**Six-rotor training drone for flight schools**

**Who needs it and why**
- Schools teach pilots for the licence to fly heavy farm drones. Students need an electric hexacopter of that size and feel.
- Students land hard, tip aircraft over and break things. A damaged aircraft should be back in the air the same lesson.

**Goals**
- 3,000 aircraft a year, each with a transmitter.
- Middle-priced. Schools buy fleets, so purchase and repair cost both matter.

**Flight**
- Carries a 16 kg training load underneath, with 200 mm of clear height for it above the ground.
- At least 20 minutes of hover without load, keeping a fifth of the charge.
- Without load, losing one battery pack must not bring it down. With one rotor stopped it must still descend under control; heading may be lost.

**Size and mass**
- No more than 2.7 m across the turning rotors.
- Packed for the van: within 1.25 × 1.15 × 0.7 m, with propellers and batteries still fitted.
- No more than 22 kg ready to fly, without load.

**Use**
- One person packs or readies it in 5 minutes, without tools or loose parts.
- Survives a landing at full load on one side of the gear, at three times its weight.
- A broken rotor and its support are changed at the field within 30 minutes, with hand tools and no soldering.
- Students can tell nose from tail at 50 m.
- Battery power can be cut by hand.

**Environment**
- Grass, dust and light rain, in full sun.

**Must fit**
- Two of the schools' existing packs: 12 cells, 44.4 V, 11 Ah, 88 × 210 × 63 mm, 2.5 kg, with XT90 plugs.

---

**1. Loads first**

I budget 18 kg ready to fly. With the 16 kg load that is 34 kg, or 334 N. Each rotor lifts 29 N in light hover and 56 N in loaded hover. I design every arm for a full thrust of 150 N. The landing case is 3 × 334 N = 1,000 N on one skid, so 500 N a leg if it lands level.

**2. Rotors as large as the lift needs**

Six rotors on a hexagon stand as far from each other as from the centre. With 52 mm between discs, the 2.7 m limit would allow 865 mm propellers, on arms 103 mm longer. I choose 762 mm at a radius of 814 mm, which spans 2.39 m.

A blade pair should lift 58 N at 2,500 rpm for 2.2 N m, and 148 N at 4,000 rpm for 5.7 N m. These are estimates. The motor gives 2.4 N m lasting and 6 N m peak, so it drives the hub directly. At 0.095 N m/A, that peak takes 63 A from an 80 A controller. The shaft runs in two 12 × 28 × 8 mm ball bearings.

**3. Arms that fold sideways**

- *Folding down* fails. From the fold to the outside of the motor guard is 437 + 64 = 501 mm, and the arm plane is 480 mm above the ground.
- *Folding sideways* works. Each outer arm swings 113° about a vertical pin and snaps into a clip on the next arm. The package is 1.11 × 1.00 × 0.60 m, including guards and compass masts.

Rigid propellers laid along the folded arms would stretch this to 1.57 m. Set end to end round the aircraft, they would collide, since folded rotors stand only 490 mm apart. So each blade pivots on an 8 mm dowel and folds back along its arm.

**4. A fold without play**

Full thrust puts 150 N × 0.437 m = 66 N m on the fold. A plain locking sleeve 31 mm long would turn each 0.1 mm of wear into 1.4 mm at the rotor. Instead, each half of the joint ends in half a cone, and a threaded sleeve wedges the halves together. It can screw on 4 mm further, which takes up 0.44 mm on the diameter. About four turns free the thread; the sleeve then slides back and stays on the tube. An O-ring's drag is meant to keep it from unscrewing; a vibration test has to show whether it needs a catch too.

The pin stands 23 mm beside the tube's axis, which leaves the bore open for the leads.

**5. Arm roots that bear against each other**

At the middle of its seat in the body, an arm brings 150 N × 0.683 m = 102 N m. Flat plates with separate clamps could carry this, but would need a second enclosure against rain. One moulded body does both jobs. Each tube lies in a cradle under a cap, and an aluminium ring over the six caps closes the structure. Two M5 bolts per arm tighten through aluminium sleeves, which limit the squeeze on the nylon to 0.2 mm and take the rest of the preload.

The inner tube is a 35 mm rounded-square aluminium extrusion with 1.5 mm walls and inner ribs for screw threads. At the outer root-bolt hole, 100 N m on about 1,200 mm³ gives some 80 MPa. The hole's edge bears two to three times that, so its fatigue life has to be worked out. The outer tube is carbon, 35 × 32 mm: 92 g against 159 g in aluminium.

**6. Legs that take a hard, level landing**

Each leg leans 21°. Where it enters its upper seat, 500 N × 141 mm = 70 N m acts on a 20 × 1.5 mm tube with a section modulus of 375 mm³: 187 MPa. A 1 mm wall would reach 260 MPa, above the roughly 240 MPa yield of 6061-T6. Straight tubes in moulded tees can be replaced one at a time.

The 3 mm tray holds both packs, and holes in its wings take the load. The tray's bolt heads are 223 mm above the ground, and its brackets, close to the legs, reach down to 205 mm.

**7. Two power paths, and leads that survive folding**

Each pack has its own anti-spark plug on a rear leg, its own current sensor and its own way to the distribution board. Light hover takes 2,000 W / 44.4 V = 45 A, which one 90 A plug can carry alone. Loaded hover is estimated at 105 A, shared by both.

Each arm's two power wires and signal lead run inside the tubes. A loose coil in the inner tube gives up 60 mm; folding takes 33 mm. How many folds the wires last is to be tested. A slit rubber bung shuts the tube behind them.

**8. Making 3,000 a year**

- **Body, caps, fittings, sleeves, clips, guards, tees and blades:** moulded in PA6-GF30. This asks for draft, and pockets or combs where lugs would be thick. The arm fittings' tube seats and the lock's thread are machined afterwards.
- **Canopy:** moulded in ASA, for sunlight.
- **Motor pod halves:** die-cast A380. The lower one carries heat out of the speed controller.
- **Bells, stator carriers and shafts:** turned. Hubs are milled.
- **Legs, braces, skids and inner tubes:** sawn and drilled in jigs.
- **Tray and tie ring:** laser-cut.
- **Bought:** carbon tubes, stators, magnet rings, controllers, avionics, bearings, plugs and a transmitter for each aircraft.

**9. Assembly and service**

1. Fit inserts and nut plates to the body, then inner tubes, caps, sleeves and tie ring. Fit the distribution board and its cover from below.
2. Screw the leg seats to the body. Build each side of the landing gear on the bench, push it into its seats, and bolt on the tray.
3. Finish each outer arm on the bench, with its motor, controller and leads soldered.
4. Push a collar onto each inner tube and screw on the inner fitting and clip. Pass the outer arm's plugs through the tube, fit the hinge screw, press in the bung and plug in the power lead.
5. Add the avionics, plug in the signal leads, and fit masts and canopy, then hubs and blades in weighed pairs. Balance each rotor.

A broken outer arm comes off as a unit: one lock sleeve, one hinge screw, the bung, one power plug and one signal plug. Reaching the power plug means removing the canopy and lifting the controller plate, ten screws in all. I accept that to keep the arms' plugs under the canopy's seal.

**10. Check against the brief**

- 16 kg load: just under 6 × 148 = 888 N of lift for 5 s, where the current limit sets in, against 334 N. **To be tested**, with the blades and tray.
- Clear height 200 mm: **met** between the braces, with 205 mm at the brackets and 223 mm between them.
- Hover 20 minutes: 977 Wh × 0.8 / 2,000 W = 23 minutes, less what the stronger landing gear's weight costs. **To be tested.**
- One pack lost: 45 A through a 90 A plug. **To be tested** in flight. With the full load it can't stay up, since 105 A is above the plug's rating. The flight controller then lands it at once. Its usual limit of 75 A a pack after 5 s would let the aircraft fall, so the other pack may give 130 A until it is down: at 3.5 V a cell, the 105 A become 111 A. How long plugs, leads and board bear this has to be tested, and will cap the height of loaded flights.
- One rotor lost: with the opposite one idled, four carry 44 N each, within their lasting torque. Heading can't be held. **To be tested.**
- 2.7 m across: **met**, 2.39 m.
- Packed size: **met**, 1.11 × 1.00 × 0.60 m against 1.25 × 1.15 × 0.7 m.
- The schools' packs: **met**. Side by side they take 184 × 210 mm on a tray at least 200 × 244 mm, and the plugs are XT90.
- 22 kg: 18 kg estimated, before the landing gear is strengthened. **To be tested** by weighing.
- Packing in 5 minutes, no tools or loose parts: nothing comes off. **Time to be tested.**
- Hard landing: landing level, the legs hold. The skid stands on cushions at its ends, where 500 N up to 168 mm from the tee makes 84 N m, or 224 MPa, close to yield; each inner seat screw pulls about 1.2 kN on an insert in nylon. This is **to be tested**. With the whole load on one end the need is **missed**: 1,000 N makes 168 N m, or 448 MPa, and bends the skid. The skid is a lever too: the near leg bears 1,000 N × 320 mm / 132 mm = 2.4 kN, and the far one is pulled with 1.4 kN. Before release, skids with a section modulus above 700 mm³ have to be worked out, with tees, legs and seats to match these loads and a hold in the body for up to 5.8 kN a screw, which adds weight.
- Arm change in 30 minutes: no soldering. **Time to be tested.**
- Nose visible at 50 m: two arms carry 220 mm red sleeves, and the front skid ends are red. **To be tested.**
- Power cut by hand: **met** with the rotors at rest, by pulling two plugs. There is no switch or stop button, and the plugs hang inside the ring of rotors. If these don't obey the transmitter, nobody can safely reach in, so a cut-off that works from outside has to be added.
- Rain and dust: seals, collars and drains are in place. **To be tested.**
- Full sun: the canopy's ASA suits it. How hot the closed body's electronics and the loaded black nylon get **isn't shown**, and has to be measured.
- Price: **not costed.** Purchase and repair costs have to be worked out before release.

Weak spots: how the fold's moment divides between hinge and sleeve is uncertain, so a locked arm needs a proof load and a look at the hinge hole. The blades rely on centrifugal pull to limit bending at their roots, and need a spin test. The main battery leads have no fuses; the flight controller watches their current. It can't break a short circuit after a crash, so that protection is missed. Before release each pack's plus lead needs a fuse close to the pack plug, which bears 180 A for 5 s and 130 A through a loaded landing on one pack, and breaks the pack's short-circuit current at 50.4 V. That current has to be found, and the fuse's rating, holder and place worked out from it. The model doesn't yet have the stronger landing gear, the pack fuses or the cut-off that works from outside, and its current limits don't yet include the 130 A for landing on one pack.

design.py (build123d, millimetres) builds the pieces and their assembly, and ends with product, the parts list, where each made piece names the folder of its shop programs. Its other words: bodies: what moves as one, the first standing still; joins: how the copies of a body hold; joints: a tree, each at 0 in the pose drawn; stops: copies that meet at the end of a range; cables: drawn only; order: each copy with the way it comes from, and how far; show: about six seconds of the product at work; beside: lies by the product; limbs: a latch, tab or flap that bends as part of its piece; yearly: how many are made in a year; spec: the ratings, loads, sizes and flows of such a product; drives: what moves each axis; tools: tool points with their payload; balances: it walks, flies, swims or balances. Part 1 of 3:

FILE: design.py
"""Six-rotor training aircraft on a folding crop-sprayer frame. The nose points to +y."""
import math
from functools import cache

from build123d import *


# ---- Layout. Heights in the body, the arms and the pods count from the arm plane.
ARM_Z = 480
ARM_ANGLES = (0, 60, 120, 180, 240, 300)
ROTOR_R = 814
HINGE_R = 377
ROTOR_POSE = (75, 169, 40, 87, 160, 29)
BLADE_POSE = ((-4, 4), (3, -3), (-2, 2), (-2, 1), (1, -1), (-1, 1))
DRAFT = 1
SEAT_DRAFT = 0.55
CLEAR = {3: 3.4, 4: 4.5, 5: 5.5}
TAP_DRILL = {3: 2.5, 4: 3.3, 5: 4.2}
PITCH = {3: 0.5, 4: 0.7, 5: 0.8}
INSERT_D, INSERT_L = 4, 6
SEAT_INSERT_D, SEAT_INSERT_L = 5, 8  # M4

# ---- Body
SOCKET_R, SOCKET_HALF, NOTCH = 166, 35, (136, 64)
WALL = 3
RIM_Z, LIP_Z, KNEE_Z, FLOOR_Z = 26, 31, -34, -52
BODY_OUTSIDE = ((FLOOR_Z, 13), (KNEE_Z, 3.5), (RIM_Z, 2))  # height, set-back from the outline
BODY_INSIDE = ((FLOOR_Z + WALL, 14.8), (KNEE_Z + 1, 6.5), (LIP_Z, 4.9))
SOCKET_START, SOCKET_TOP, SOCKET_GAP, WINDOW_DEPTH = 100, 20.7, 2, 6.5
ROOT_BOLTS, ROOT_SLEEVE_D, ROOT_HOLE = (114, 144), 8, 8.2
ROOT_SQUEEZE = 0.2  # of cap, tube and cradle; beyond it the sleeves take the bolts' preload
NUT_PLATE, NUT_PLATE_T, CELL_RIB_T, CELL_RIB_H = 16, 8, 2.6, 14
TIE_RING_BORE, TIE_RING_TIP, TIE_RING_T = 200, (150, 16), 3
CABLE_BORE, TUBE_LEDGE = 29, 1
WEBS_R, WEB_T, WEB_TOP = (98.5, 119), 3.4, -2  # two rings of webs tie the sockets together against the arms' moments
CANOPY_SCREW_R, CANOPY_BOSS_Z, CANOPY_SEAT_Z = 155, 35, 37.5
HATCH = 100
BOARD_SCREWS = [(x, y) for x in (-57, 57) for y in (-57, 57)]
COVER_SCREWS = [(x, y) for x in (-40, 40) for y in (-76, 76)]
PILLARS = [(x, y) for x in (-62, 62) for y in (-36, 36)]
LEAD_HOLES, LEAD_HOLE_D = [(-88, 6), (88, 6)], 10  # they pass a receiver's plug
BOSS_TOP, SEAT_BOSS_TOP = -42, -39.5
FIN_COUNT, FIN_PITCH = 11, 7
LAMP_Z, LAMP_HOLE = 13, 8
LENS, LENS_H = [(-8, -9), (8, -9), (11, 9), (-11, 9)], 7
ANTENNA_Z, ANTENNA_HOLE = -14, 6.5  # SMA bulkhead
SEAL_T, SEAL_SHEET = 2.1, 3  # closed-cell foam, fitted and free
SEALING_WASHER_T = 0.5
CANOPY_WALL, CANOPY_SHOULDER, CANOPY_BEVEL = 2.4, 34.5, (42.5, 28)  # the bevel's rise and set-back
# Canopy tiers: outline at the foot of its bevel, crown and radius of its dome, the crease at its front, and the angle by which it falls from there
TIER_Z = 36
CANOPY_SPINE = ([(50, -160), (71, -70), (80, -12), (77, 20), (72, 91), (57, 170)], 71, 530, ((-55, 127), (55, 127)), 12)
CANOPY_FLANKS = (
    ([(15, -158), (81, -158), (104, -47), (124, -37), (126, 70), (15, 50)], 65, 620, ((72, 6), (118, 26)), 16),
    ([(15, -20), (123, -20), (124, 22), (118, 135), (15, 170)], 60, 760, ((64, 111), (114, 95)), 15),
)
DOME_Y = 15
COVER_SIZE, COVER_CORNER, COVER_DEPTH, COVER_WALL = (142, 174), 28, 18, 2
VENT_D, VENT_R, VENT_MESH = 4, 6, (24, 0.3)  # seven holes that let the outside air reach the barometer
MAIN_LEADS_Y, MAIN_HOLE_X, MAIN_HOLE_D, MAIN_LEAD_D = (-13, -28), 87, 9, 6.5  # plus and minus of each pack, 8 AWG
BOARD_SIZE, BOARD_CORNER, BOARD_T, BOARD_Z = 126, 5, 2, -57
MOTOR_SOCKET_R, MOTOR_SOCKET_H, MAIN_PAD_X, POWER_SOCKET = 36, 10.1, 46, (0, -18)
PLATE_SIZE, PLATE_T, PLATE_Z, PILLAR_L = (144, 150), 2, 3, 45

# ---- Arms. In the folding joint x counts from the hinge.
TUBE, TUBE_WALL, TUBE_CORNER = 35, 1.5, 11
TUBE_RIB = (9, 5, 2)  # foot, crest and height of the four inner ribs that take the screws
LEAD_R, ARM_LEADS = 9, ((0, 4.2, "red"), (-40, 4.2, "black"), (45, 2.6, "grey"))  # angle round the tube's axis, diameter, colour: all pass the root sleeves on one side, as their plugs do
LEAD_COIL, LEAD_TURNS, BUNG_L, BUNG_SLIT = (165, 345), 3, 6, 1.2
COLLAR_D, COLLAR_L, COLLAR_RIBS = 50, 14, 36
FITTING_START, FITTING_STOP = -61, -12
FITTING_SCREWS = (-54, -26)
FITTING_HALF = 20.6
PIVOT_Y, FOLD = 23, 113
KNUCKLE_R, KNUCKLE_HALF, HEEL = 8.5, 14, 9
LUG_TOP = 25
HINGE_D, HINGE_THREAD_L, HINGE_HEAD = 6, 9.5, (10, 4.5, 3)  # ISO 7379 shoulder screw with an M5 end; its head across, high, key
HINGE_HOLE, CLIP_HOLE = HINGE_D + 0.1, 3.2
INNER_SEAT, OUTER_SEAT, SEAT_LEAD_IN = TUBE + 0.05, TUBE + 0.2, 0.5  # both machined parallel; the outer one leaves room for the glue
JOINT_FACE, TONGUE_END = 12, 48  # the tongue carries the arm's bending into the sleeve
CONE_D, SPLIT_WEDGE, SPLIT_V = (46.6, 42.6), 3, 30
RING_CORD, RING_GROOVE_D, RING_GROOVE_W = 2, 39.2, 3  # O-ring 39 x 2, squeezed 15%: its drag keeps the sleeve from running back
THREAD_D, THREAD_PITCH, THREAD, THREAD_PLAY = 42, 2, (52.5, 63.5), 0.2  # M42 x 2
FITTING_END, TUBE_SEAT = 65, 14
RIVET_X, RIVET_SIDES, RIVET_D, RIVET_HEAD, RIVET_HOLE, RIVET_SUNK = 30, (-125, -55), 4, 7.5, 4.1, 0.5
TAKE_UP = 4  # how much further the sleeve can screw on, for 0.44 mm on the cone's diameter
SLEEVE, SLEEVE_D, SLEEVE_FLUTES, SLEEVE_RING, SLEEVE_TURNS = (16.5, 71.5), 54.5, 40, (62.5, 67.5), 17
CLIP_AT, CLIP_HALF, CLIP_FORK, CLIP_LUG_T, CLIP_T, JAW_T = (2, -38), 17.2, 18, 4, 14, 2.7
CLIP_WAIST, JAW_HAUNCH = (-23, 12.5), 114  # from that angle round the tube the jaws thicken toward the stem, so that they bend evenly
MARKER = (497, 717)
MAST_R, MAST_D, MAST_L, RECEIVER_NECK = 305, 14, 64, (18, 8)
MAST_SPIGOT, MAST_TAP, MAST_SCREWS = (8, 7.5), 8, [(0, -3.8), (0, 3.8)]  # two screws at the foot and one across the spigot keep the compass's heading
MAST_CLAMP_W, MAST_CLAMP_TOP, MAST_BOLT_Y = 16, 21.5, 25

# ---- Pods. x counts from the rotor axis, outward.
POD_R, POD_NECK, POD_TAIL, POD_WALL = 46, 22.5, -94, 2.5
MOUNT_T, HOUSING_DEPTH, EAR_T, CLAMP_GAP = 6, 26, 7, 0.5
TUB_TAIL, TUBE_END, GAP_END = -62, -49, 24
POD_PIN_X, POD_PIN_D, POD_PIN_L = -71, 3, 40  # through both halves and the tube: it sets the rotor upright
CLAMP_SCREWS = [(x, y) for x in (-86, -77) for y in (-23.5, 23.5)]
GUARD_SCREW_R, GUARD_SCREW_ANGLE = 40.5, 38
CARRIER_SCREWS = [(20, a) for a in (45, 135, 225, 315)]  # radius, angle
REGISTER_D, REGISTER_H, BEARING_LIP_D = 50, 1.5, 24.5
NAV_LAMP_X, NAV_LAMP_HOLE = -47, 12
PHASE_SLOT_X, PHASE_SLOT, DRAIN_X, DRAIN_D = -33, (7, 18, 3), 30, 3
PHASE_PAD_X, PHASE_LEAD_D, PHASE_BEND_R = 15, 3.6, 11  # the leads lie along the controller, long enough to be soldered with the pod open
SHAFT_D, BEARING_D, BEARING_W = 12, 28, 8  # 6001
CARRIER_L, CARRIER_FLANGE, CARRIER_LIP, STATOR_BORE, STATOR_SEAT = 32, 6, 2, 34, 9
STATOR_D, STATOR_H = 81, 20
BELL_D, BELL_TOP, RING_BORE, RING_Z = 88, 45, 85, (11, 41)
FAN_SLOTS, FAN_SLOT_W, FAN_R, FAN_TOP = 12, 10, 24, 42.5  # the lands between the slots are the vanes of a fan
BELL_SEAT = MOUNT_T + CARRIER_L - CARRIER_LIP
BEARING_FOOT = MOUNT_T + 0.1  # the carrier seats on the mount before the lower bearing does
BEARING_SEAT_D, JOURNAL_D = BEARING_D - 0.02, SHAFT_D - 0.01  # N7, g6
SPACER_L = BELL_SEAT - BEARING_FOOT - 2 * BEARING_W
PILOT_D, PILOT_H = 14, 2
HUB_SCREWS = [(x, y) for x in (-9, 9) for y in (-12.5, 12.5)]
HUB_W, HUB_BASE, HUB_H, HUB_BAR, HUB_EAR_R = 21, 4, 8, 19, 3.8
HUB_PLATE_T, HUB_WAIST, HUB_RIB, HUB_PLATE_SCREW_X = 4, (40, 15), (13, 1.5), 21
BLADE_PIVOT, BLADE_ROOT_R, BLADE_ROOT_T = 36, 10.5, 6.2
BLADE_PIN_D, BLADE_PIN_L, BLADE_EYE, PIN_PRESS, PIN_PLAY = 8, 20, 8.1, 0.02, 0.05  # pressed into the hub, and propped by the plate
HUB_GAP, BLADE_WASHER = 8, (19, 0.8)  # spacers set the gap, so that the plate's screws tighten on metal
BLADE_RING_D, BLADE_RING_GROOVE = 11, (2.5, 1.4)  # O-ring 11 x 2, squeezed 20%: it lifts the blade against the plate with some 120 N
BLADE_Z = BELL_TOP + HUB_H + HUB_GAP - BLADE_WASHER[1] - BLADE_ROOT_T / 2
BLADE_LAND = 1  # at the trailing edge
# Blade rows: distance from the pivot, leading edge, trailing edge, thickness, pitch angle, camber in % of the chord.
# A pair lifts 33 N at 1900 rpm, 58 N at 2500 rpm (2.2 N m) and 148 N at 4000 rpm (5.7 N m).
BLADE_ROWS = (
    (2, 9.5, -9.5, 6, 0, 0), (11, 10, -11, 6, 1.5, 0), (24, 11.5, -15.5, 6, 8, 1.5), (42, 13.5, -25, 5.6, 16, 4), (68, 15, -32.5, 4.9, 19, 6), (98, 15, -32, 4.4, 18.5, 6),
    (134, 15, -29.5, 4, 16.5, 6), (170, 15, -27, 3.6, 14, 6), (206, 15, -24.5, 3.2, 12.5, 6), (242, 14.5, -21, 2.8, 11, 6),
    (276, 13.5, -17.5, 2.5, 10, 6), (306, 11.5, -14, 2.2, 9.5, 6), (329, 9.5, -10.5, 2, 9, 6), (345, 7, -8, 1.8, 8.5, 6),
)
GUARD_Z, GUARD_R, GUARD_BAR, GUARD_SPAN, GUARD_POSTS = (-34, 36), (51, 60), (6.5, 4), 124, (-57, -19, 19, 57)

# ---- Landing gear. Along a leg, lengths count from the skid.
LEG_D, LEG_WALL, LEG_LEAN, LEG_Y = 20, 1.5, 21, 66
SKID_X, SKID_L, CUSHION_D, CUSHION_L, CUSHION_END = 256, 520, 30, 68, 5
SKID_Z = CUSHION_D / 2
TEE_RUN, TEE_BRANCH, TEE_STOP, TEE_BOLT, TEE_FACE = 40, 42, 11.5, 29, 12.6
BRACE_AT, HOLDER_AT, GEAR_HOLE = 182, 358, 3.2
SEAT_L, SEAT_T, SEAT_STOP, SEAT_BOLT, SEAT_FLANGE = 50, 4.5, 8, 34, (34, 45)
SEAT_SCREWS = [(x, y) for x in (-12.5, 12.5) for y in (-17.5, 17.5)]
GUSSET_Y, GUSSET_T, GUSSET_H = 11, 3, 22
TRAY_Z, TRAY_T, TRAY_HALF, TRAY_WING = 232, 3, (110, 122), (157, 80)
WING_X, WING_GRID = 122, (20, 25)  # holes for equipment
BRACKET_BOLT, BRACKET_REACH, BRACKET_T = 14, 27, 4
HOLDER_REACH, HOLDER_L, HOLDER_TURNS = 21, 14, (180, -45)
PLUG = (10.4, 21, 40)  # XT90 pair
PACK, PACK_X, PACK_Y = (88, 210, 63), 48, -13
PAD = (70, 180, 1.5)
STRAP_W, STRAP_T, STRAPS_Y = 20, 1.5, (-78, 50)

CLIP_LUG_TOP = CLIP_FORK + CLIP_LUG_T
LEG_TOP = (ARM_Z + FLOOR_Z - SKID_Z) / math.cos(math.radians(LEG_LEAN))
BRACKET_AT = (TRAY_Z - SKID_Z) / math.cos(math.radians(LEG_LEAN))
SEAT_X = SKID_X - LEG_TOP * math.sin(math.radians(LEG_LEAN))
TRAY_BOLT_X = SKID_X - BRACKET_AT * math.sin(math.radians(LEG_LEAN)) - BRACKET_REACH
ROOT_SLEEVE_L = 2 * SOCKET_TOP - ROOT_SQUEEZE
INNER_TUBE_L = HINGE_R + FITTING_STOP - SOCKET_START - WALL
OUTER_TUBE_L = ROTOR_R + TUBE_END - HINGE_R - TUBE_SEAT
UP = (Align.CENTER, Align.CENTER, Align.MIN)
DOWN = (Align.CENTER, Align.CENTER, Align.MAX)
CUT, KEEP = Mode.SUBTRACT, Mode.INTERSECT


def tan(degrees):
    return math.tan(math.radians(degrees))


def polar(r, degrees):
    return r * math.cos(math.radians(degrees)), r * math.sin(math.radians(degrees))


def turn(point, degrees):
    (c, s), (x, y) = polar(1, degrees), point
    return x * c - y * s, x * s + y * c


def both_sides(half):
    """The closed outline that has this right half."""
    return [*half, *[(-x, y) for x, y in reversed(half)]]


def set_back(points, d):
    """An anticlockwise outline with each side moved inward by d."""
    moved = []
    for a, b, c in zip([points[-1], *points], points, [*points[1:], points[0]]):
        u, v = (Vector(b) - Vector(a)).normalized(), (Vector(c) - Vector(b)).normalized()
        k = d / (1 + u.dot(v))
        moved.append((b[0] - k * (u.Y + v.Y), b[1] + k * (u.X + v.X)))
    return moved


def outline(points, plane=Plane.XY, r=0):
    with BuildSketch(plane) as s:
        with BuildLine():
            Polyline(*points, close=True)
        make_face()
        if r:
            fillet(s.vertices(), r)
    return s.sketch


def rounded(w, h, r, plane=Plane.XY, at=(0, 0)):
    with BuildSketch(plane) as s:
        with Locations(at):
            RectangleRounded(w, h, r)
    return s.sketch


def discs(d, plane=Plane.XY, at=((0, 0),)):
    with BuildSketch(plane) as s:
        with Locations(*at):
            Circle(d / 2)
    return s.sketch


def slot(length, width):
    with BuildSketch() as s:
        SlotOverall(length, width)
    return s.sketch


def level(z):
    return Plane.XY.offset(z)


def station(x):
    return Plane.YZ.offset(x)


def stepped(points, rows, r=0):
    """A solid over an outline, through rows of height and set-back."""
    with BuildPart() as p:
        loft([outline(set_back(points, d), level(z), r) for z, d in rows], ruled=True)
    return p.part


def spun(profile, arc=360):
    """A solid round z from points (radius, z); a part turn is centred on +x."""
    with BuildPart() as p:
        revolve(outline(profile, Plane.XZ.rotated((0, 0, -arc / 2 if arc < 360 else 0))), Axis.Z, arc)
    return p.part


def spun_x(profile):
    """A solid round x from points (x, radius)."""
    with BuildPart() as p:
        revolve(outline(profile), Axis.X)
    return p.part


def tube_seat(*rows):
    """The room for the inner tube, through rows of place and width."""
    with BuildPart() as p:
        loft([rounded(w, w, TUBE_CORNER + (w - TUBE) / 2, station(x)) for x, w in rows], ruled=True)
    return p.part


def tube_bed(x, inset=0):
    """The inner tube's section, eased at the sides for draft."""
    h = TUBE / 2 - inset
    with BuildSketch(station(x)) as s:
        Polygon((h + 0.25, 0), (h, h), (-h, h), (-h - 0.25, 0), (-h, -h), (h, -h), align=None)
        fillet([v for v in s.vertices() if abs(v.Y) > 1], TUBE_CORNER - inset)
    return s.sketch


GUARD_SCREWS = [polar(GUARD_SCREW_R, s * GUARD_SCREW_ANGLE) for s in (-1, 1)]
CANOPY_SCREWS = [polar(CANOPY_SCREW_R, a) for a in ARM_ANGLES]
ROOT_HOLES = [polar(r, a) for a in ARM_ANGLES for r in ROOT_BOLTS]
MAIN_HOLES = [(s * MAIN_HOLE_X, y) for s in (1, -1) for y in MAIN_LEADS_Y]
SEAT_INSERTS = [(sx * (SEAT_X + x), sy * LEG_Y + y) for sx in (1, -1) for sy in (-sx, sx) for x, y in SEAT_SCREWS]
QUARTER = [(SOCKET_R, SOCKET_HALF), NOTCH, turn((SOCKET_R, -SOCKET_HALF), 60), turn((SOCKET_R, SOCKET_HALF), 60)]
PLAN = both_sides([*[(x, -y) for x, y in reversed(QUARTER)], *QUARTER])
TAIL_Y = -QUARTER[-1][1]


def wall_plane(a, b, z):
    """The outer face of the body's wall between two corners of its outline, at height z."""
    (z0, d0), (z1, d1) = BODY_OUTSIDE[1:]
    along = (Vector(b) - Vector(a)).normalized()
    out, lean = Vector(along.Y, -along.X, 0), (d0 - d1) / (z1 - z0)
    return Plane((Vector(a) + Vector(b)) / 2 - out * (d0 - lean * (z - z0)) + Vector(0, 0, z), along, out - Vector(0, 0, lean))


LAMP_PLANE = wall_plane(PLAN[-1], PLAN[0], LAMP_Z)
ANTENNA_PLANE = wall_plane(PLAN[-3], PLAN[-2], ANTENNA_Z)


# ---------------------------------------------------------------- Body
@cache
def body_room():
    return stepped(PLAN, (*BODY_INSIDE, (LIP_Z + 1, BODY_INSIDE[-1][1])), 4)


@cache
def cradle():
    """The lower half of an arm socket, standing on the floor, with a stop for the tube at its inner end."""
    half, top = SOCKET_TOP + 0.4, -SOCKET_GAP / 2
    foot = half + (top - FLOOR_Z) * tan(DRAFT)
    with BuildPart() as p:
        extrude(outline([(foot, FLOOR_Z), (half, top), (-half, top), (-foot, FLOOR_Z)], station(SOCKET_START - 2)), SOCKET_R - SOCKET_START + 2, dir=(1, 0, 0))
        split(bisect_by=Plane((SOCKET_START, 0, top), z_dir=(1, 0, -tan(DRAFT))))
        with BuildPart(mode=CUT):
            extrude(tube_bed(SOCKET_START), SOCKET_R - SOCKET_START + 1)
            split(bisect_by=Plane((SOCKET_START + WALL, 0, -TUBE / 2), z_dir=(1, 0, tan(DRAFT))))
        extrude(tube_bed(SOCKET_START - 2, TUBE_LEDGE), 2 * WALL, mode=CUT)
    return p.part


@cache
def socket_pocket():
    """The pocket under a socket. Cross ribs carry its floor beside each nut plate, and keep that from turning."""
    top, x0, x1 = -SOCKET_TOP, SOCKET_START + WALL - 0.5, SOCKET_R - 7.5
    with BuildPart() as p:
        extrude(outline([(18.9, FLOOR_Z - 1), (18.2, top + 4), (16, top + 4), (9, top), (-9, top), (-16, top + 4), (-18.2, top + 4), (-18.9, FLOOR_Z - 1)], station(x0 - 2)), x1 - x0 + 4, dir=(1, 0, 0))
        split(bisect_by=Plane((x0, 0, top), z_dir=(1, 0, -tan(DRAFT))))
        split(bisect_by=Plane((x1, 0, top), z_dir=(-1, 0, -tan(DRAFT))))
        (inner, outer), beside = ROOT_BOLTS, (NUT_PLATE + CELL_RIB_T) / 2 + 0.2
        with BuildSketch(level(top + 4)):
            with Locations((inner + beside, 0), (outer - beside, 0), (outer + beside, 0)):
                Rectangle(CELL_RIB_T, 2 * SOCKET_TOP)
        extrude(amount=-CELL_RIB_H - 4, taper=SEAT_DRAFT, mode=CUT)
    return p.part


def socket_window(angle, reach=8):
    """The opening for an arm in the wall, and the way in which its slide draws: along x for the side arms, along y for the others."""
    x, y = polar(1, angle)
    way = (round(x), 0, 0) if abs(y) < 0.5 else (0, math.copysign(1, y), 0)
    skew = Vector(way).dot(Vector(-y, x, 0)) / Vector(way).dot(Vector(x, y, 0))
    inner_face = station(SOCKET_R - WINDOW_DEPTH).rotated((0, 0, angle))
    inner_face.origin = (*polar(SOCKET_R - WINDOW_DEPTH, angle), 0)
    with BuildPart() as p:
        extrude(rounded(TUBE + 0.8 + abs(skew) * 4.6, TUBE + 0.6, TUBE_CORNER, inner_face, (-skew * 2.3, 0)), reach, dir=way)
    return p.part, way


@cache
def body_moulding():
    inner_floor = FLOOR_Z + WALL
    with BuildPart() as sockets:
        with PolarLocations(0, len(ARM_ANGLES)):
            add(cradle())
        add(stepped(PLAN, ((inner_floor - 1, 13.5), (KNEE_Z + 0.5, 5), (RIM_Z - 1, 3.5))), mode=KEEP)
    with BuildPart() as p:
        add(stepped(PLAN, BODY_OUTSIDE, 6))
        add(stepped(PLAN, ((RIM_Z - 2, 0.33), (RIM_Z, 0.3)), 7))  # flange for the seal
        add(stepped(PLAN, ((RIM_Z, 3.3), (LIP_Z, 3.45)), 5))  # lip that locates the canopy
        for side in (-1, 1):  # cooling ribs at tail and nose
            with BuildSketch(level(KNEE_Z)):
                with Locations((0, side * (-TAIL_Y - 10.6))), GridLocations(FIN_PITCH, 0, FIN_COUNT, 1):
                    Rectangle(2.4, 13.6)
            extrude(amount=FLOOR_Z - KNEE_Z + 1, taper=DRAFT)
        add(body_room(), mode=CUT)
        add(sockets.part)
        with BuildSketch(level(inner_floor)):
            for r in WEBS_R:
                with PolarLocations(r, len(ARM_ANGLES), start_angle=30):
                    Rectangle(WEB_T, (r - 2 * SOCKET_TOP + 1.4) / math.cos(math.radians(30)))
        extrude(amount=WEB_TOP - inner_floor, taper=SEAT_DRAFT)
        with PolarLocations(0, len(ARM_ANGLES)):
            add(socket_pocket(), mode=CUT)
        for angle in ARM_ANGLES:
            add(socket_window(angle)[0], mode=CUT)
        extrude(discs(ROOT_HOLE, at=ROOT_HOLES), -SOCKET_TOP - 1, mode=CUT)
        extrude(discs(8.5, level(inner_floor), COVER_SCREWS + PILLARS + BOARD_SCREWS), BOSS_TOP - inner_floor, taper=DRAFT)
        extrude(discs(10.5, level(inner_floor), SEAT_INSERTS), SEAT_BOSS_TOP - inner_floor, taper=DRAFT)
        extrude(discs(8.5, level(FLOOR_Z), BOARD_SCREWS), BOARD_Z + BOARD_T - FLOOR_Z, taper=DRAFT)
        extrude(rounded(HATCH, HATCH, 10, level(FLOOR_Z)), WALL, taper=-3, mode=CUT)
        extrude(discs(LEAD_HOLE_D, level(FLOOR_Z), LEAD_HOLES), WALL, mode=CUT)
        extrude(discs(MAIN_HOLE_D, level(FLOOR_Z), MAIN_HOLES), WALL, mode=CUT)
        extrude(discs(SEAT_INSERT_D, level(FLOOR_Z), SEAT_INSERTS), SEAT_INSERT_L + 2, mode=CUT)
        extrude(discs(INSERT_D, level(FLOOR_Z), COVER_SCREWS), INSERT_L + 2, mode=CUT)
        extrude(discs(INSERT_D, level(BOARD_Z + BOARD_T), BOARD_SCREWS), INSERT_L + 4, mode=CUT)
        extrude(discs(INSERT_D, level(BOSS_TOP), PILLARS), -INSERT_L - 1.5, mode=CUT)
    return p.part


def make_body():
    with BuildPart() as p:
        add(body_moulding())
        extrude(discs(LAMP_HOLE, LAMP_PLANE), WALL + 1, both=True, mode=CUT)
        extrude(discs(ANTENNA_HOLE, ANTENNA_PLANE), WALL + 1, both=True, mode=CUT)
    return p.part


CAP_ENDS = (SOCKET_START + WALL, SOCKET_R - WINDOW_DEPTH)


def make_socket_cap():
    """Clamps an inner tube into its cradle, and carries a boss for a canopy screw"""
    (x0, x1), foot, half = CAP_ENDS, SOCKET_GAP / 2, SOCKET_TOP
    with BuildPart() as p:
        with BuildSketch(station(x0)) as s:
            Polygon((half + 0.4, foot), (half, half), (-half, half), (-half - 0.4, foot), align=None)
            fillet(s.vertices().group_by(Axis.Y)[-1], TUBE_CORNER + WALL)
        extrude(amount=x1 - x0)
        split(bisect_by=Plane((x0, 0, foot), z_dir=(1, 0, -tan(DRAFT))))
        split(bisect_by=Plane((x1, 0, foot), z_dir=(-1, 0, -tan(DRAFT))))
        extrude(discs(8, level(half - 1.5), [(CANOPY_SCREW_R, 0)]), CANOPY_BOSS_Z - half + 1.5, taper=0.6)
        extrude(tube_bed(x0 - 1), x1 - x0 + 2, mode=CUT)
        extrude(discs(ROOT_HOLE, at=[(r, 0) for r in ROOT_BOLTS]), half, mode=CUT)
        extrude(discs(INSERT_D, level(CANOPY_BOSS_Z), [(CANOPY_SCREW_R, 0)]), -INSERT_L - 1, mode=CUT)
        extrude(discs(INSERT_D - 0.4, level(CANOPY_BOSS_Z - INSERT_L), [(CANOPY_SCREW_R, 0)]), half - CANOPY_BOSS_Z + INSERT_L + 1, taper=DRAFT, mode=CUT)
    return p.part


def make_tie_ring():
    """Lies on the six caps and closes the body to a box, so that the arms' moments bear against each other"""
    r, half = TIE_RING_TIP
    with BuildPart() as p:
        with BuildSketch():
            add(outline([turn((r, s * half), a) for a in ARM_ANGLES for s in (-1, 1)], r=10))
            Circle(TIE_RING_BORE / 2, mode=CUT)
            with Locations(*ROOT_HOLES):
                Circle(CLEAR[5] / 2, mode=CUT)
        extrude(amount=TIE_RING_T)
    return p.part


def make_nut_plate():
    """Spreads a root bolt's pull over the cradle's floor"""
    with BuildPart() as p:
        Box(NUT_PLATE, NUT_PLATE, NUT_PLATE_T, align=(Align.MIN, Align.CENTER, Align.CENTER))
        with Locations((NUT_PLATE / 2, 0)):
            Cylinder(2.5, NUT_PLATE_T, mode=CUT)
    return p.part


def dome(crown, radius, y=DOME_Y):
    with BuildPart() as p:
        with BuildSketch(Plane.YZ):
            with Locations((y, crown - radius)):
                Circle(radius)
                Rectangle(2 * radius, radius, align=(Align.CENTER, Align.MIN), mode=KEEP)
        revolve(axis=Axis((0, y, crown - radius), (0, 1, 0)), revolution_arc=60)
    return p.part.rotate(Axis((0, y, crown - radius), (0, 1, 0)), -30)


def tier(points, crown, radius, crease, fall, wall):
    """A raised part of the canopy: bevelled sides, a domed top, and a facet that falls toward the nose."""
    a, b = [Vector(x, y, crown - radius + math.sqrt(radius ** 2 - x ** 2 - (y - DOME_Y) ** 2)) for x, y in crease]
    with BuildPart() as p:
        add(stepped(points, ((TIER_Z, wall * 1.1), (TIER_Z + 40, wall * 1.1 + 18))))
        add(dome(crown - wall, radius), mode=KEEP)
        add(dome(crown - wall, radius).rotate(Axis(a, a - b), fall), mode=KEEP)
    return p.part


@cache
def canopy_form(wall=0.0):
    """The canopy's outside or, with a wall, the room under it: a low dome with a spine and two tiers on each flank."""
    foot = RIM_Z + SEAL_T
    with BuildPart() as p:
        add(stepped(PLAN, ((foot - bool(wall), wall), (CANOPY_SHOULDER - wall / 2, wall + 0.5), (CANOPY_SHOULDER + CANOPY_BEVEL[0] - wall / 2, wall + CANOPY_BEVEL[1]))))
        with BuildPart(mode=KEEP):
            for flank in CANOPY_FLANKS:
                add(tier(*flank, wall))
            mirror(about=Plane.YZ)
            add(tier(both_sides(CANOPY_SPINE[0]), *CANOPY_SPINE[1:], wall))
            add(dome(52 - wall, 1200, 0))
    return p.part


def make_canopy():
    foot = RIM_Z + SEAL_T
    with BuildPart() as p:
        add(canopy_form())
        extrude(rounded(30, 12, 2.5, level(foot), (0, TAIL_Y)), 3, taper=8)  # hood over the status lamp
        with BuildPart(mode=CUT):
            add(canopy_form(CANOPY_WALL))
            extrude(discs(10, level(CANOPY_BOSS_Z), CANOPY_SCREWS), 10, taper=-2, mode=CUT)
        extrude(discs(6.4, level(CANOPY_SEAT_Z), CANOPY_SCREWS), 12, taper=-3, mode=CUT)
        extrude(discs(CLEAR[3], level(CANOPY_BOSS_Z), CANOPY_SCREWS), 3, mode=CUT)
    return p.part


SEAL_OUTLINES = ((set_back(PLAN, 0.1), 7), (set_back(PLAN, 3.25), 5))  # corners, radius


def flat_seal(outlines):
    with BuildPart() as p:
        for (points, r), mode in zip(outlines, (Mode.ADD, CUT)):
            extrude(outline(points, r=r), SEAL_SHEET, mode=mode)
    return p.part


def make_canopy_seal():
    return flat_seal(SEAL_OUTLINES)


@cache
def cover_room():
    with BuildPart() as p:
        extrude(rounded(*[v - 2 * COVER_WALL for v in COVER_SIZE], COVER_CORNER - COVER_WALL, level(-SEAL_T)), SEAL_T + COVER_WALL - COVER_DEPTH, taper=2)
        fillet(p.edges().group_by(Axis.Z)[0], 1.5)
    return p.part


def make_board_cover():
    with BuildPart() as p:
        extrude(rounded(*COVER_SIZE, COVER_CORNER, level(-SEAL_T)), SEAL_T - COVER_DEPTH, taper=2)
        fillet(p.edges().group_by(Axis.Z)[0], 3.5)
        add(cover_room(), mode=CUT)
        extrude(discs(10, at=COVER_SCREWS), 1 - COVER_DEPTH, taper=-DRAFT)  # the bosses set the seal's squeeze
        extrude(discs(6.4, level(-COVER_WALL), COVER_SCREWS), -COVER_DEPTH, taper=-DRAFT, mode=CUT)
        extrude(discs(CLEAR[3], at=COVER_SCREWS), -COVER_WALL, mode=CUT)
        extrude(discs(VENT_D, level(-COVER_DEPTH), [(0, 0), *[polar(VENT_R, a) for a in ARM_ANGLES]]), COVER_WALL, mode=CUT)
    return p.part


COVER_SEAL_OUTLINES = [(both_sides([(COVER_SIZE[0] / 2 - d, s * (COVER_SIZE[1] / 2 - d)) for s in (-1, 1)]), COVER_CORNER - d) for d in (-0.5, COVER_WALL + 1.5)]


def make_cover_seal():
    return flat_seal(COVER_SEAL_OUTLINES)


def make_lamp_lens():
    with BuildPart() as p:
        add(stepped(LENS, ((0, 0), (LENS_H, 1.6)), 2.5))
        add(stepped(LENS, ((0, 1.8), (LENS_H - 1.8, 3)), 1), mode=CUT)
    return p.part


def make_distribution_board():
    with BuildPart() as p:
        extrude(rounded(BOARD_SIZE, BOARD_SIZE, BOARD_CORNER), BOARD_T)
        extrude(discs(3.2, at=BOARD_SCREWS), BOARD_T, mode=CUT)
    return p.part


PLATE_SLOTS = [(0, y) for y in (-64, 64)]
PLATE_SLOT = (40, 10)


def make_controller_plate():
    with BuildPart() as p:
        with BuildSketch():
            RectangleRounded(*PLATE_SIZE, 25)
            with Locations(*PILLARS):
                Circle(CLEAR[3] / 2, mode=CUT)
            with Locations(*PLATE_SLOTS):
                SlotOverall(*PLATE_SLOT, mode=CUT)
        extrude(amount=PLATE_T)
    return p.part


# ---------------------------------------------------------------- Arms
def make_socket_collar():
    r = COLLAR_D / 2
    with BuildPart() as p:
        add(spun([(0, 0), (r, 0), (r - 0.4, COLLAR_L - 3), (r - 2.5, COLLAR_L), (0, COLLAR_L)]))
        with BuildSketch():
            with PolarLocations(r, COLLAR_RIBS):
                Rectangle(2, 2.2)
        extrude(amount=COLLAR_L - 3.5, taper=DRAFT)
        extrude(rounded(TUBE - 0.4, TUBE - 0.4, TUBE_CORNER), COLLAR_L, mode=CUT)  # grips the tube
    return p.part


INNER_TUBE_BOLTS = [r - SOCKET_START - WALL for r in ROOT_BOLTS]
INNER_TUBE_SCREWS = [INNER_TUBE_L + x - FITTING_STOP for x in FITTING_SCREWS]
SCREW_SIDES = (-90, 0, 90)


def tube_bore(plane=Plane.XY, grown=0):
    (foot, crest, high), half = TUBE_RIB, TUBE / 2 - TUBE_WALL + grown
    with BuildSketch(plane) as s:
        RectangleRounded(2 * half, 2 * half, TUBE_CORNER - TUBE_WALL + grown)
        with PolarLocations(half, 4):
            Polygon((0, foot / 2), (-high, crest / 2), (-high, -crest / 2), (0, -foot / 2), align=None, mode=CUT)
    return s.sketch


def make_tube_bung():
    """Shuts an inner tube against water. The leads are laid in through slits, which close as it is pressed in"""
    with BuildPart() as p:
        loft([tube_bore(level(z), grown) for z, grown in ((0, 0.4), (BUNG_L, -0.1))])
        extrude(discs(2 * LEAD_R + 6, level(BUNG_L)), -BUNG_L / 2, taper=5, mode=CUT)
        for angle, d, _ in ARM_LEADS:
            with BuildSketch(Plane.XY.rotated((0, 0, angle))):
                with Locations((LEAD_R, 0)):
                    Circle(d / 2)
                    Rectangle(TUBE / 2, BUNG_SLIT, align=(Align.MIN, Align.CENTER))
            extrude(amount=BUNG_L, mode=CUT)
    return p.part


def make_inner_tube():
    with BuildPart() as p:
        extrude(rounded(TUBE, TUBE, TUBE_CORNER, Plane.YZ), INNER_TUBE_L)
        extrude(tube_bore(Plane.YZ), INNER_TUBE_L, dir=(1, 0, 0), mode=CUT)
        extrude(discs(ROOT_HOLE, at=[(x, 0) for x in INNER_TUBE_BOLTS]), TUBE, both=True, mode=CUT)
        for side in SCREW_SIDES:
            extrude(discs(3, Plane.XY.rotated((side, 0, 0)), [(x, 0) for x in INNER_TUBE_SCREWS]), TUBE, mode=CUT)
    return p.part


def cone_r(x):
    """Radius of the cone that the two fittings form together."""
    return (CONE_D[0] + (CONE_D[1] - CONE_D[0]) * (x - JOINT_FACE) / (TONGUE_END - JOINT_FACE)) / 2


@cache
def outer_side():
    """The room on the outer fitting's side of the faces where the two half cones meet. These stand in a V, so that the wedged halves can't shear."""
    x, y, flank = -JOINT_FACE, (TONGUE_END + 3 * JOINT_FACE) / 2 * tan(SPLIT_WEDGE), FITTING_HALF * tan(SPLIT_V)
    corners = [(y - flank, 0), (y + flank, -2 * FITTING_HALF), (TUBE, -2 * FITTING_HALF), (TUBE, 2 * FITTING_HALF), (y + flank, 2 * FITTING_HALF)]
    with BuildPart() as p:
        extrude(outline(corners, station(x)), 2 * TONGUE_END, dir=(1, -tan(SPLIT_WEDGE), 0))
    return p.part


JOINT_BORE = 36.6
LUG = [(-21, 18.5), (-12.6, 18.5), (-12.6, 9), (-7, 0), (JOINT_FACE - 0.4, 0), (JOINT_FACE - 0.4, PIVOT_Y + 3), (5, PIVOT_Y + 10.5), (-21, PIVOT_Y + 10.5)]
LUG_CORE = [(-18.6, 21.2), (-12.2, 21.2), (-12.2, 31), (-18.6, 31)]
LUG_POCKETS = (  # depth, outline
    (7.5, [(-5.8, 25), (-3.4, 28.4), (-4.4, 31.4), (-10.2, 31.4), (-10.2, 25.6)]),
    (6.5, [(-5.8, 22.8), (-10.2, 23.4), (-10.2, 12), (-4, 18.4)]),
    (5.5, [(-2.4, 17), (-8.8, 10.2), (-6.5, 7), (1.5, 7), (0.6, 16.6)]),
    (5.4, [(-2, -16), (6, -16), (6, -6), (-2, -6)]),
    (3, [(-5.2, 1.8), (9.2, 1.8), (9.2, 5.6), (-6.4, 5.6)]),
    (5.5, [(2.8, 17.2), (3.6, 7), (9.2, 7), (9.2, 23), (6.2, 21.4)]),
    (6.5, [(-1.6, 28.6), (3.2, 27.8), (5.8, 24), (8.8, 25.6), (3.8, 31.4), (-2.2, 31.4)]),
)


@cache
def knuckle_gap():
    with BuildPart() as p:
        with Locations((-HEEL, PIVOT_Y - KNUCKLE_R - 5, 0)):
            Box(JOINT_FACE + HEEL, 30, 2 * KNUCKLE_HALF + 0.4, align=(Align.MIN, Align.MIN, Align.CENTER))
    return p.part


@cache
def inner_fitting_moulding():
    h, (cx, cy), r = FITTING_HALF, CLIP_AT, CONE_D[0] / 2
    with BuildPart() as p:
        with BuildSketch(station(FITTING_START)) as s:
            Polygon((h + 0.3, 0), (h, h), (-h, h), (-h - 0.3, 0), (-h, -h), (h, -h), align=None)
            fillet([v for v in s.vertices() if abs(v.Y) > 1], TUBE_CORNER + WALL)
        extrude(amount=-HEEL - FITTING_START)
        add(spun_x([(FITTING_STOP, 0), (FITTING_STOP, r), (JOINT_FACE - 0.2, r), (JOINT_FACE - 0.2, 0)]))
        with BuildPart():  # tongue
            add(spun_x([(JOINT_FACE - 0.2, 0), (JOINT_FACE - 0.2, r), (JOINT_FACE, r), (TONGUE_END - 0.2, cone_r(TONGUE_END - 0.2)), (TONGUE_END - 0.2, 0)]))
            add(outer_side(), mode=CUT)
        add(stepped(LUG, ((-LUG_TOP, 0.4), (0, 0), (LUG_TOP, 0.4)), 1.2))
        for way in (1, -1):
            with BuildSketch(level(way * CLIP_FORK)):  # lugs for the clip
                with Locations((cx, cy / 2 + 1)):
                    SlotCenterToCenter(2 - cy, 13, rotation=90)
            extrude(amount=way * CLIP_LUG_T, taper=DRAFT)
            for depth, pocket in LUG_POCKETS:
                add(stepped(pocket, ((way * LUG_TOP, 0), (way * (LUG_TOP - depth), 0.15)), 0.5), mode=CUT)
            add(stepped(LUG_CORE, ((way * LUG_TOP, 0), (way * 1.5, 0.4)), 1), mode=CUT)
            extrude(discs(HINGE_HOLE - 0.4, level(way * LUG_TOP), [(0, PIVOT_Y)]), way * (KNUCKLE_HALF - LUG_TOP), taper=DRAFT, mode=CUT)  # cored, to be drilled in line
        extrude(discs(9, level(h - 1), [(sum(FITTING_SCREWS) / 2, 0)]), 1.8, taper=5)
        add(knuckle_gap(), mode=CUT)
        extrude(discs(CLIP_HOLE, at=[CLIP_AT]), LUG_TOP, both=True, mode=CUT)
        add(tube_seat((FITTING_START, TUBE - 0.2), (FITTING_STOP, TUBE - 0.2 - 2 * (FITTING_STOP - FITTING_START) * tan(SEAT_DRAFT))), mode=CUT)  # to be milled
        add(spun_x([(FITTING_STOP, 0), (FITTING_STOP, CABLE_BORE / 2), (-HEEL, CABLE_BORE / 2), (-HEEL, JOINT_BORE / 2 - 0.3), (TONGUE_END, JOINT_BORE / 2 + 0.2), (TONGUE_END, 0)]), mode=CUT)
    return p.part


def make_inner_fitting():
    with BuildPart() as p:
        add(inner_fitting_moulding())
        add(tube_seat((FITTING_START, INNER_SEAT + 2 * SEAT_LEAD_IN), (FITTING_START + SEAT_LEAD_IN, INNER_SEAT), (FITTING_STOP, INNER_SEAT)), mode=CUT)
        extrude(discs(HINGE_HOLE, at=[(0, PIVOT_Y)]), LUG_TOP, both=True, mode=CUT)
        for side in SCREW_SIDES:
            extrude(discs(CLEAR[3], Plane.XY.rotated((side, 0, 0)), [(x, 0) for x in FITTING_SCREWS]), TUBE, mode=CUT)
    return p.part


@cache
def outer_fitting_room():
    """The room for the carbon tube as moulded, to be bored. The tube runs on into the tongue and stops on two tabs."""
    bore = [(x, TUBE / 2 - (FITTING_END - x) * tan(SEAT_DRAFT)) for x in (JOINT_FACE, FITTING_END)]
    with BuildPart() as p:
        add(spun_x([(JOINT_FACE, 0), *bore, (FITTING_END, 0)]))
        with BuildPart(mode=CUT):
            add(spun_x([(JOINT_FACE, CABLE_BORE / 2 + 1), (JOINT_FACE, TUBE), (TUBE_SEAT, TUBE), (TUBE_SEAT, CABLE_BORE / 2 + 1)]))
            Box(2 * TUBE, 8, 2 * TUBE, align=(Align.MIN, Align.MIN, Align.CENTER), mode=KEEP)
            split(bisect_by=Plane.XZ.offset(-2), keep=Keep.BOTTOM)
    return p.part


COMB = (-8, 0, 8)


@cache
def outer_fitting_moulding():
    r = THREAD_D / 2 + 0.1
    heel = [tuple(Vector(0, PIVOT_Y) + Vector(turn((-HEEL, t), -FOLD))) for t in (0.3, 8.5)]  # lies on the inner fitting when folded
    with BuildPart() as p:
        add(spun_x([(JOINT_FACE, 0), *[(x, cone_r(x)) for x in (JOINT_FACE, TONGUE_END)], (TONGUE_END, 0)]))
        add(outer_side(), mode=KEEP)
        add(spun_x([(TONGUE_END, 0), (TONGUE_END, r), (FITTING_END, r), (FITTING_END, 0)]))
        with BuildSketch():  # knuckle
            with Locations((0, PIVOT_Y)):
                Circle(KNUCKLE_R)
            Polygon((0, PIVOT_Y - KNUCKLE_R), (JOINT_FACE + 0.6, PIVOT_Y - KNUCKLE_R), (JOINT_FACE + 0.6, PIVOT_Y), heel[1][:2], heel[0][:2], (0, PIVOT_Y + KNUCKLE_R - 0.3), align=None)
        extrude(amount=KNUCKLE_HALF, both=True, taper=0.7)
        for z in COMB:  # combed, for an even wall
            with BuildPart(mode=CUT):
                with Locations((-10, PIVOT_Y - 4, z)):
                    Box(JOINT_FACE + 7.5, 20, 3, align=(Align.MIN, Align.MIN, Align.CENTER))
        add(outer_fitting_room(), mode=CUT)
    return p.part


MALE_D, FEMALE_D, THREAD_MINOR = THREAD_D - THREAD_PLAY, THREAD_D, THREAD_D - THREAD_PITCH
RING_GROOVE = (THREAD[0] - RING_GROOVE_W, THREAD[0])  # it is the thread's run-out too
RIVET_SEAT_R = cone_r(RIVET_X) - RIVET_SUNK
RIVET_SEATS = [Rot(side, 0, 0) * Pos(RIVET_X, 0, RIVET_SEAT_R) for side in RIVET_SIDES]  # the top of each head
RIVET_GRIP = RIVET_SEAT_R - TUBE / 2 + TUBE_WALL

def make_outer_fitting():
    r, bore, groove, run_in = MALE_D / 2, OUTER_SEAT / 2, RING_GROOVE_D / 2, FITTING_END - THREAD[1]
    with BuildPart() as p:
        add(outer_fitting_moulding())
        add(spun_x([(RING_GROOVE[0], TUBE), *[(x, groove) for x in RING_GROOVE], (THREAD[0], r), (THREAD[1], r), (FITTING_END, r - run_in), (FITTING_END, TUBE)]), mode=CUT)
        add(spun_x([(TUBE_SEAT, 0), (TUBE_SEAT, bore), (FITTING_END - SEAT_LEAD_IN, bore), (FITTING_END, bore + SEAT_LEAD_IN), (FITTING_END, 0)]), mode=CUT)
        extrude(discs(HINGE_HOLE, at=[(0, PIVOT_Y)]), LUG_TOP, both=True, mode=CUT)
        with Locations(*RIVET_SEATS):
            add(spun([(0, -RIVET_GRIP), (RIVET_HOLE / 2, -RIVET_GRIP), (RIVET_HOLE / 2, (RIVET_HOLE - RIVET_HEAD) / 2), (RIVET_HEAD / 2 + 1, 1), (0, 1)]), mode=CUT)
    return p.part


SLEEVE_LIP, LIP_BORE = FITTING_END + TAKE_UP, TUBE + 1.6
THREAD_START, THREAD_END, RELIEF_D = THREAD[0] + TAKE_UP, SLEEVE_LIP - 1.5 * THREAD_PITCH, THREAD_D + 0.4  # in the sleeve
# The sleeve's bore from its mouth: lead-in, cone, land for the O-ring, thread, lip
SLEEVE_BORE = [(cone_r(SLEEVE[0]) + SEAT_LEAD_IN, SLEEVE[0]), *[(cone_r(z), z) for z in (SLEEVE[0] + SEAT_LEAD_IN, TONGUE_END)], (CONE_D[1] / 2, THREAD_START - 0.3),
               (THREAD_MINOR / 2, THREAD_START + 1), (THREAD_MINOR / 2, SLEEVE_LIP), (LIP_BORE / 2, SLEEVE_LIP), (LIP_BORE / 2, SLEEVE[1])]


@cache
def sleeve_moulding():
    """Its axis is z; heights count from the hinge. It is filled through a disc across its tail, so that the wall has no weld line."""
    (z0, z1), (ring0, ring1), r, stock = SLEEVE, SLEEVE_RING, SLEEVE_D / 2, 0.3
    with BuildPart() as p:
        add(spun([(0, z0), (r, z0), (r - 0.35, z0 + 14), (r - 1.4, TONGUE_END), (r - 3.3, ring0 - 0.8), (r - 2.4, ring0), (r - 2.5, ring1), (r - 3.6, ring1 + 0.5), (r - 3.7, z1 - 1), (r - 4.7, z1), (0, z1)]))
        with BuildPart(mode=CUT):  # flutes, which run out toward the tail
            with BuildSketch(level(z0 + 2)):
                with PolarLocations(r, SLEEVE_FLUTES):
                    Rectangle(6, 1.3)
            extrude(amount=ring0 - z0 - 2, taper=-0.6)
            add(spun([(0, z0), (r - 0.7, z0), (r - 2.5, ring0), (0, ring0)]), mode=CUT)
        add(spun([(0, z0), (cone_r(z0) - stock, z0), (CONE_D[1] / 2 - stock, TONGUE_END), (CONE_D[1] / 2 - stock - 0.2, THREAD_START - 0.6),
                  (THREAD_MINOR / 2 - stock, THREAD_START + 0.6), (THREAD_MINOR / 2 - stock - 0.3, SLEEVE_LIP - stock), (0, SLEEVE_LIP - stock)]), mode=CUT)
    return p.part


def make_lock_sleeve():
    with BuildPart() as p:
        add(sleeve_moulding())
        add(spun([(0, SLEEVE[0]), *SLEEVE_BORE, (0, SLEEVE[1])]), mode=CUT)
        extrude(discs(FEMALE_D, level(THREAD_START - 1)), THREAD_END - THREAD_START + 1, mode=CUT)
        extrude(discs(RELIEF_D, level(THREAD_END)), SLEEVE_LIP - THREAD_END, mode=CUT)
    return p.part


def clip_hold():
    """Reach and direction from a clip's pivot to the tube of the next arm, folded."""
    on_axis = Vector(HINGE_R, PIVOT_Y) + Vector(turn((0, -PIVOT_Y), FOLD))
    normal = FOLD - 60 - 90
    return (Vector(turn((on_axis.X, on_axis.Y), -60)) - Vector(HINGE_R + CLIP_AT[0], CLIP_AT[1])).dot(Vector(polar(1, normal))), normal


CLIP_REACH = round(clip_hold()[0])


def make_arm_clip():
    """It points along +x from its pivot. The outer tube spreads each jaw by 1.4 mm, against some 70 N and at 0.9% strain, to snap in or out."""
    r, x = TUBE / 2, CLIP_REACH
    stem = [(0, CLIP_HALF), (9, CLIP_HALF), *[(x + back, z) for back, z in (CLIP_WAIST, polar(r + JAW_T - 0.05, JAW_HAUNCH))]]
    pocket = [(6.5, 14.2), (9, 14.2), (x - 23, 9.2), (x - 17.6, 11.2), (x - 20, 5.6), (x - 20.8, 2)]
    with BuildPart() as p:
        with BuildSketch(Plane.XZ):
            with Locations((x, 0)):
                Circle(r + JAW_T)
            Polygon(*[(a, -z) for a, z in stem], *stem[::-1], align=None)
            for s in (1, -1):  # flared tips, to lead the tube in
                add(outline([(x + 4, s * 15), (x + 21, s * 18.5), (x + 21, s * (19 + JAW_T)), (x + 4, s * (16.4 + JAW_T))][::s]))
            with Locations((x, 0)):
                Circle(r - 0.1, mode=CUT)
            Polygon((x, -14.8), (x + 22, -19.4), (x + 22, 19.4), (x, 14.8), align=None, mode=CUT)
        extrude(amount=CLIP_T / 2, both=True, taper=DRAFT)
        Cylinder(CLIP_T / 2 + 0.5, 2 * CLIP_HALF)
        for way in (1, -1):
            face = Plane.XZ.offset(way * (CLIP_T / 2 + 0.5))
            extrude(outline([*[(a, -z) for a, z in pocket], *pocket[::-1]], face, 0.6), CLIP_T / 2 - 1, dir=(0, way, 0), taper=2, mode=CUT)
        with Locations(*[(-5, 0, z) for z in (-11.1, -3.7, 3.7, 11.1)]):  # combed, for an even wall
            Box(16, CLIP_T + 2, 3.4, mode=CUT)
        Cylinder(CLIP_HOLE / 2, 2 * CLIP_HALF, mode=CUT)
    return p.part


def make_mast_clamp():
    half, ear = TUBE / 2, MAST_BOLT_Y + 4.5
    with BuildPart() as p:
        with BuildSketch(station(-MAST_CLAMP_W / 2)) as s:
            Polygon((ear, 0.5), (ear, 4.5), (half + 3, 4.5), (half + 2.6, MAST_CLAMP_TOP), (-half - 2.6, MAST_CLAMP_TOP), (-half - 3, 4.5), (-ear, 4.5), (-ear, 0.5), align=None)
            fillet(s.vertices().group_by(Axis.Y)[-1], TUBE_CORNER + 2)
            RectangleRounded(TUBE, TUBE - 0.06, TUBE_CORNER, mode=CUT)  # grips the tube
        extrude(amount=MAST_CLAMP_W)
        extrude(rounded(MAST_CLAMP_W, 2 * ear, 5, level(0.5)), MAST_CLAMP_TOP, taper=DRAFT, mode=KEEP)
        extrude(discs(CLEAR[3], at=[(0, -MAST_BOLT_Y), (0, MAST_BOLT_Y), *MAST_SCREWS]), MAST_CLAMP_TOP, mode=CUT)
        with Locations(*MAST_SCREWS):
            add(spun([(0, half - 1), (3.45, half - 1), (3.45, half + 0.1), (1.7, half + 1.85), (0, half + 1.85)]), mode=CUT)
    return p.part


NECK_SCREW_Z = RECEIVER_NECK[1] / 2


def make_mast():
    (d, l), r = MAST_SPIGOT, MAST_D / 2
    with BuildPart() as p:
        add(spun([(0, 0), (r - 0.5, 0), (r, 0.5), (r, MAST_L - 0.5), (r - 0.5, MAST_L), (d / 2 - 0.02, MAST_L), (d / 2 - 0.02, MAST_L + l - 0.5), (d / 2 - 0.52, MAST_L + l), (0, MAST_L + l)]))
        extrude(discs(3, at=MAST_SCREWS), MAST_TAP, mode=CUT)
        extrude(discs(TAP_DRILL[3], at=MAST_SCREWS), MAST_TAP + 2, mode=CUT)
        extrude(discs(3, Plane.XZ, [(0, MAST_L + NECK_SCREW_Z)]), r, both=True, mode=CUT)
    return p.part


# ---------------------------------------------------------------- Pods
def pod_outline(z, grown, tail):
    """A round head that flows into the neck, which ends at x = tail."""
    with BuildSketch(level(z)) as s:
        with Locations(Rot(0, 0, 180)):
            Circle(POD_R + grown)
        with Locations((tail - grown, 0)):
            Rectangle(grown - tail, 2 * (POD_NECK + grown), align=(Align.MIN, Align.CENTER))
        fillet([v for v in s.vertices() if v.X > -POD_R and abs(v.Y) > 1], 25 - grown)
        fillet(s.vertices().group_by(Axis.X)[0], 4 + grown)
    return s.sketch


@cache
def pod_form(z, grown, tail, draft):
    with BuildPart() as p:
        loft([pod_outline(0, grown, tail), pod_outline(z, grown - abs(z) * tan(draft), tail)])
    return p.part


def saddle(way, end, thick):
    """Half of the tube clamp with its ears, above (1) or below (-1) the arm plane."""
    r = TUBE / 2 + POD_WALL
    with BuildPart() as p:
        add(spun_x([(POD_TAIL, 0), (POD_TAIL, r), (end, r), (end, 0)]))
        extrude(rounded(end - POD_TAIL - 0.2, 3 * r, 1, at=((POD_TAIL + end) / 2, 0)), way * (r + 1), taper=1.5, mode=KEEP)
        with BuildSketch():
            with Locations(*[((CLAMP_SCREWS[0][0] + CLAMP_SCREWS[2][0]) / 2, y) for _, y in CLAMP_SCREWS[:2]]):
                SlotCenterToCenter(CLAMP_SCREWS[2][0] - CLAMP_SCREWS[0][0], 9)
        extrude(amount=way * thick, taper=2)
        add(pod_form(way * thick, 0, POD_TAIL, 2))
    return p.part


def screw_columns(width):
    """Columns for the guard screws, tied to the wall."""
    with BuildSketch() as s:
        with Locations(*[Rot(0, 0, a) * Pos(GUARD_SCREW_R + 5, 0) for a in (-GUARD_SCREW_ANGLE, GUARD_SCREW_ANGLE)]):
            SlotCenterToCenter(10, width)
    return s.sketch


@cache
def mount_room():
    r = TUBE / 2
    with BuildPart() as p:
        add(pod_form(MOUNT_T - WALL, -POD_WALL, TUB_TAIL, 5))
        extrude(screw_columns(8), MOUNT_T, taper=-5, mode=CUT)
        add(spun_x([(POD_TAIL - 2, 0), (POD_TAIL - 2, r), (TUBE_END + 0.1, r), (TUBE_END + 0.8, 0)]))
        with Locations((GAP_END, 0, 0)):  # the halves meet at the guard screws only, so that the clamp closes on the tube
            Box(GAP_END - POD_TAIL + 2, 3 * POD_R, 2 * CLAMP_GAP, align=(Align.MAX, Align.CENTER, Align.CENTER))
    return p.part


@cache
def mount_casting():
    with BuildPart() as p:
        add(saddle(1, TUBE_END + 3.2, MOUNT_T))
        extrude(discs(REGISTER_D + 5, level(MOUNT_T)), REGISTER_H, taper=5)
        with BuildSketch(level(TUBE / 2 + 1)):  # two pads on the clamp
            with Locations((POD_PIN_X - 9, 0), (POD_PIN_X + 9, 0)):
                RectangleRounded(11, 12, 4)
        extrude(amount=POD_WALL - 0.6, taper=5)
        add(mount_room(), mode=CUT)
        extrude(discs(BEARING_LIP_D, level(MOUNT_T)), -MOUNT_T, taper=-5, mode=CUT)
        extrude(discs(REGISTER_D - 1.2, level(MOUNT_T + 0.4)), REGISTER_H, taper=-5, mode=CUT)
        extrude(discs(BEARING_LIP_D, level(MOUNT_T)), 1, mode=CUT)
        extrude(rounded(*PHASE_SLOT, level(MOUNT_T), (PHASE_SLOT_X, 0)), -MOUNT_T, taper=-5, mode=CUT)
    return p.part


def make_pod_mount():
    with BuildPart() as p:
        add(mount_casting())
        extrude(discs(REGISTER_D + 0.05, level(MOUNT_T)), REGISTER_H, mode=CUT)
        extrude(discs(CLEAR[4], at=[polar(*s) for s in CARRIER_SCREWS]), MOUNT_T, mode=CUT)
        extrude(discs(CLEAR[3], at=CLAMP_SCREWS), MOUNT_T, mode=CUT)
        extrude(discs(3, at=GUARD_SCREWS), MOUNT_T, mode=CUT)
        extrude(discs(POD_PIN_D, at=[(POD_PIN_X, 0)]), TUBE, mode=CUT)
    return p.part


@cache
def housing_room():
    r = TUBE / 2
    with BuildPart() as p:
        add(pod_form(POD_WALL - HOUSING_DEPTH, -POD_WALL, TUB_TAIL, 2.5))
        fillet(p.edges().group_by(Axis.Z)[0], 0.4)
        extrude(screw_columns(6), -HOUSING_DEPTH, taper=-2, mode=CUT)
        add(spun_x([(POD_TAIL - 2, 0), (POD_TAIL - 2, r), (TUB_TAIL + 6, r), (TUB_TAIL + 6, 0)]))
    return p.part


@cache
def housing_casting():
    with BuildPart() as p:
        add(pod_form(-HOUSING_DEPTH, -0.2, TUB_TAIL, 2))
        fillet(p.edges().group_by(Axis.Z)[0], 2)
        add(saddle(-1, TUB_TAIL + 2, EAR_T))
        with BuildSketch(level(-HOUSING_DEPTH)):  # cooling ribs
            with Locations((-6, 0)), GridLocations(0, 7, 1, 7):
                SlotOverall(52, 2.6)
        extrude(amount=-2.5, taper=5)
        add(housing_room(), mode=CUT)
        extrude(discs(NAV_LAMP_HOLE, level(-HOUSING_DEPTH), [(NAV_LAMP_X, 0)]), POD_WALL, taper=-5, mode=CUT)
    return p.part


def make_controller_housing():
    with BuildPart() as p:
        add(housing_casting())
        extrude(discs(3, at=CLAMP_SCREWS), -EAR_T, mode=CUT)
        extrude(discs(CLEAR[3], at=GUARD_SCREWS), -HOUSING_DEPTH, mode=CUT)
        extrude(discs(DRAIN_D, at=[(DRAIN_X, 0)]), -HOUSING_DEPTH, mode=CUT)
        extrude(discs(POD_PIN_D, at=[(POD_PIN_X, 0)]), -TUBE, mode=CUT)
    return p.part


def guard_r(z):
    return GUARD_R[0] + (GUARD_R[1] - GUARD_R[0]) * (z - GUARD_Z[0]) / (GUARD_Z[1] - GUARD_Z[0])


GUARD_SEAT = -HOUSING_DEPTH - WALL
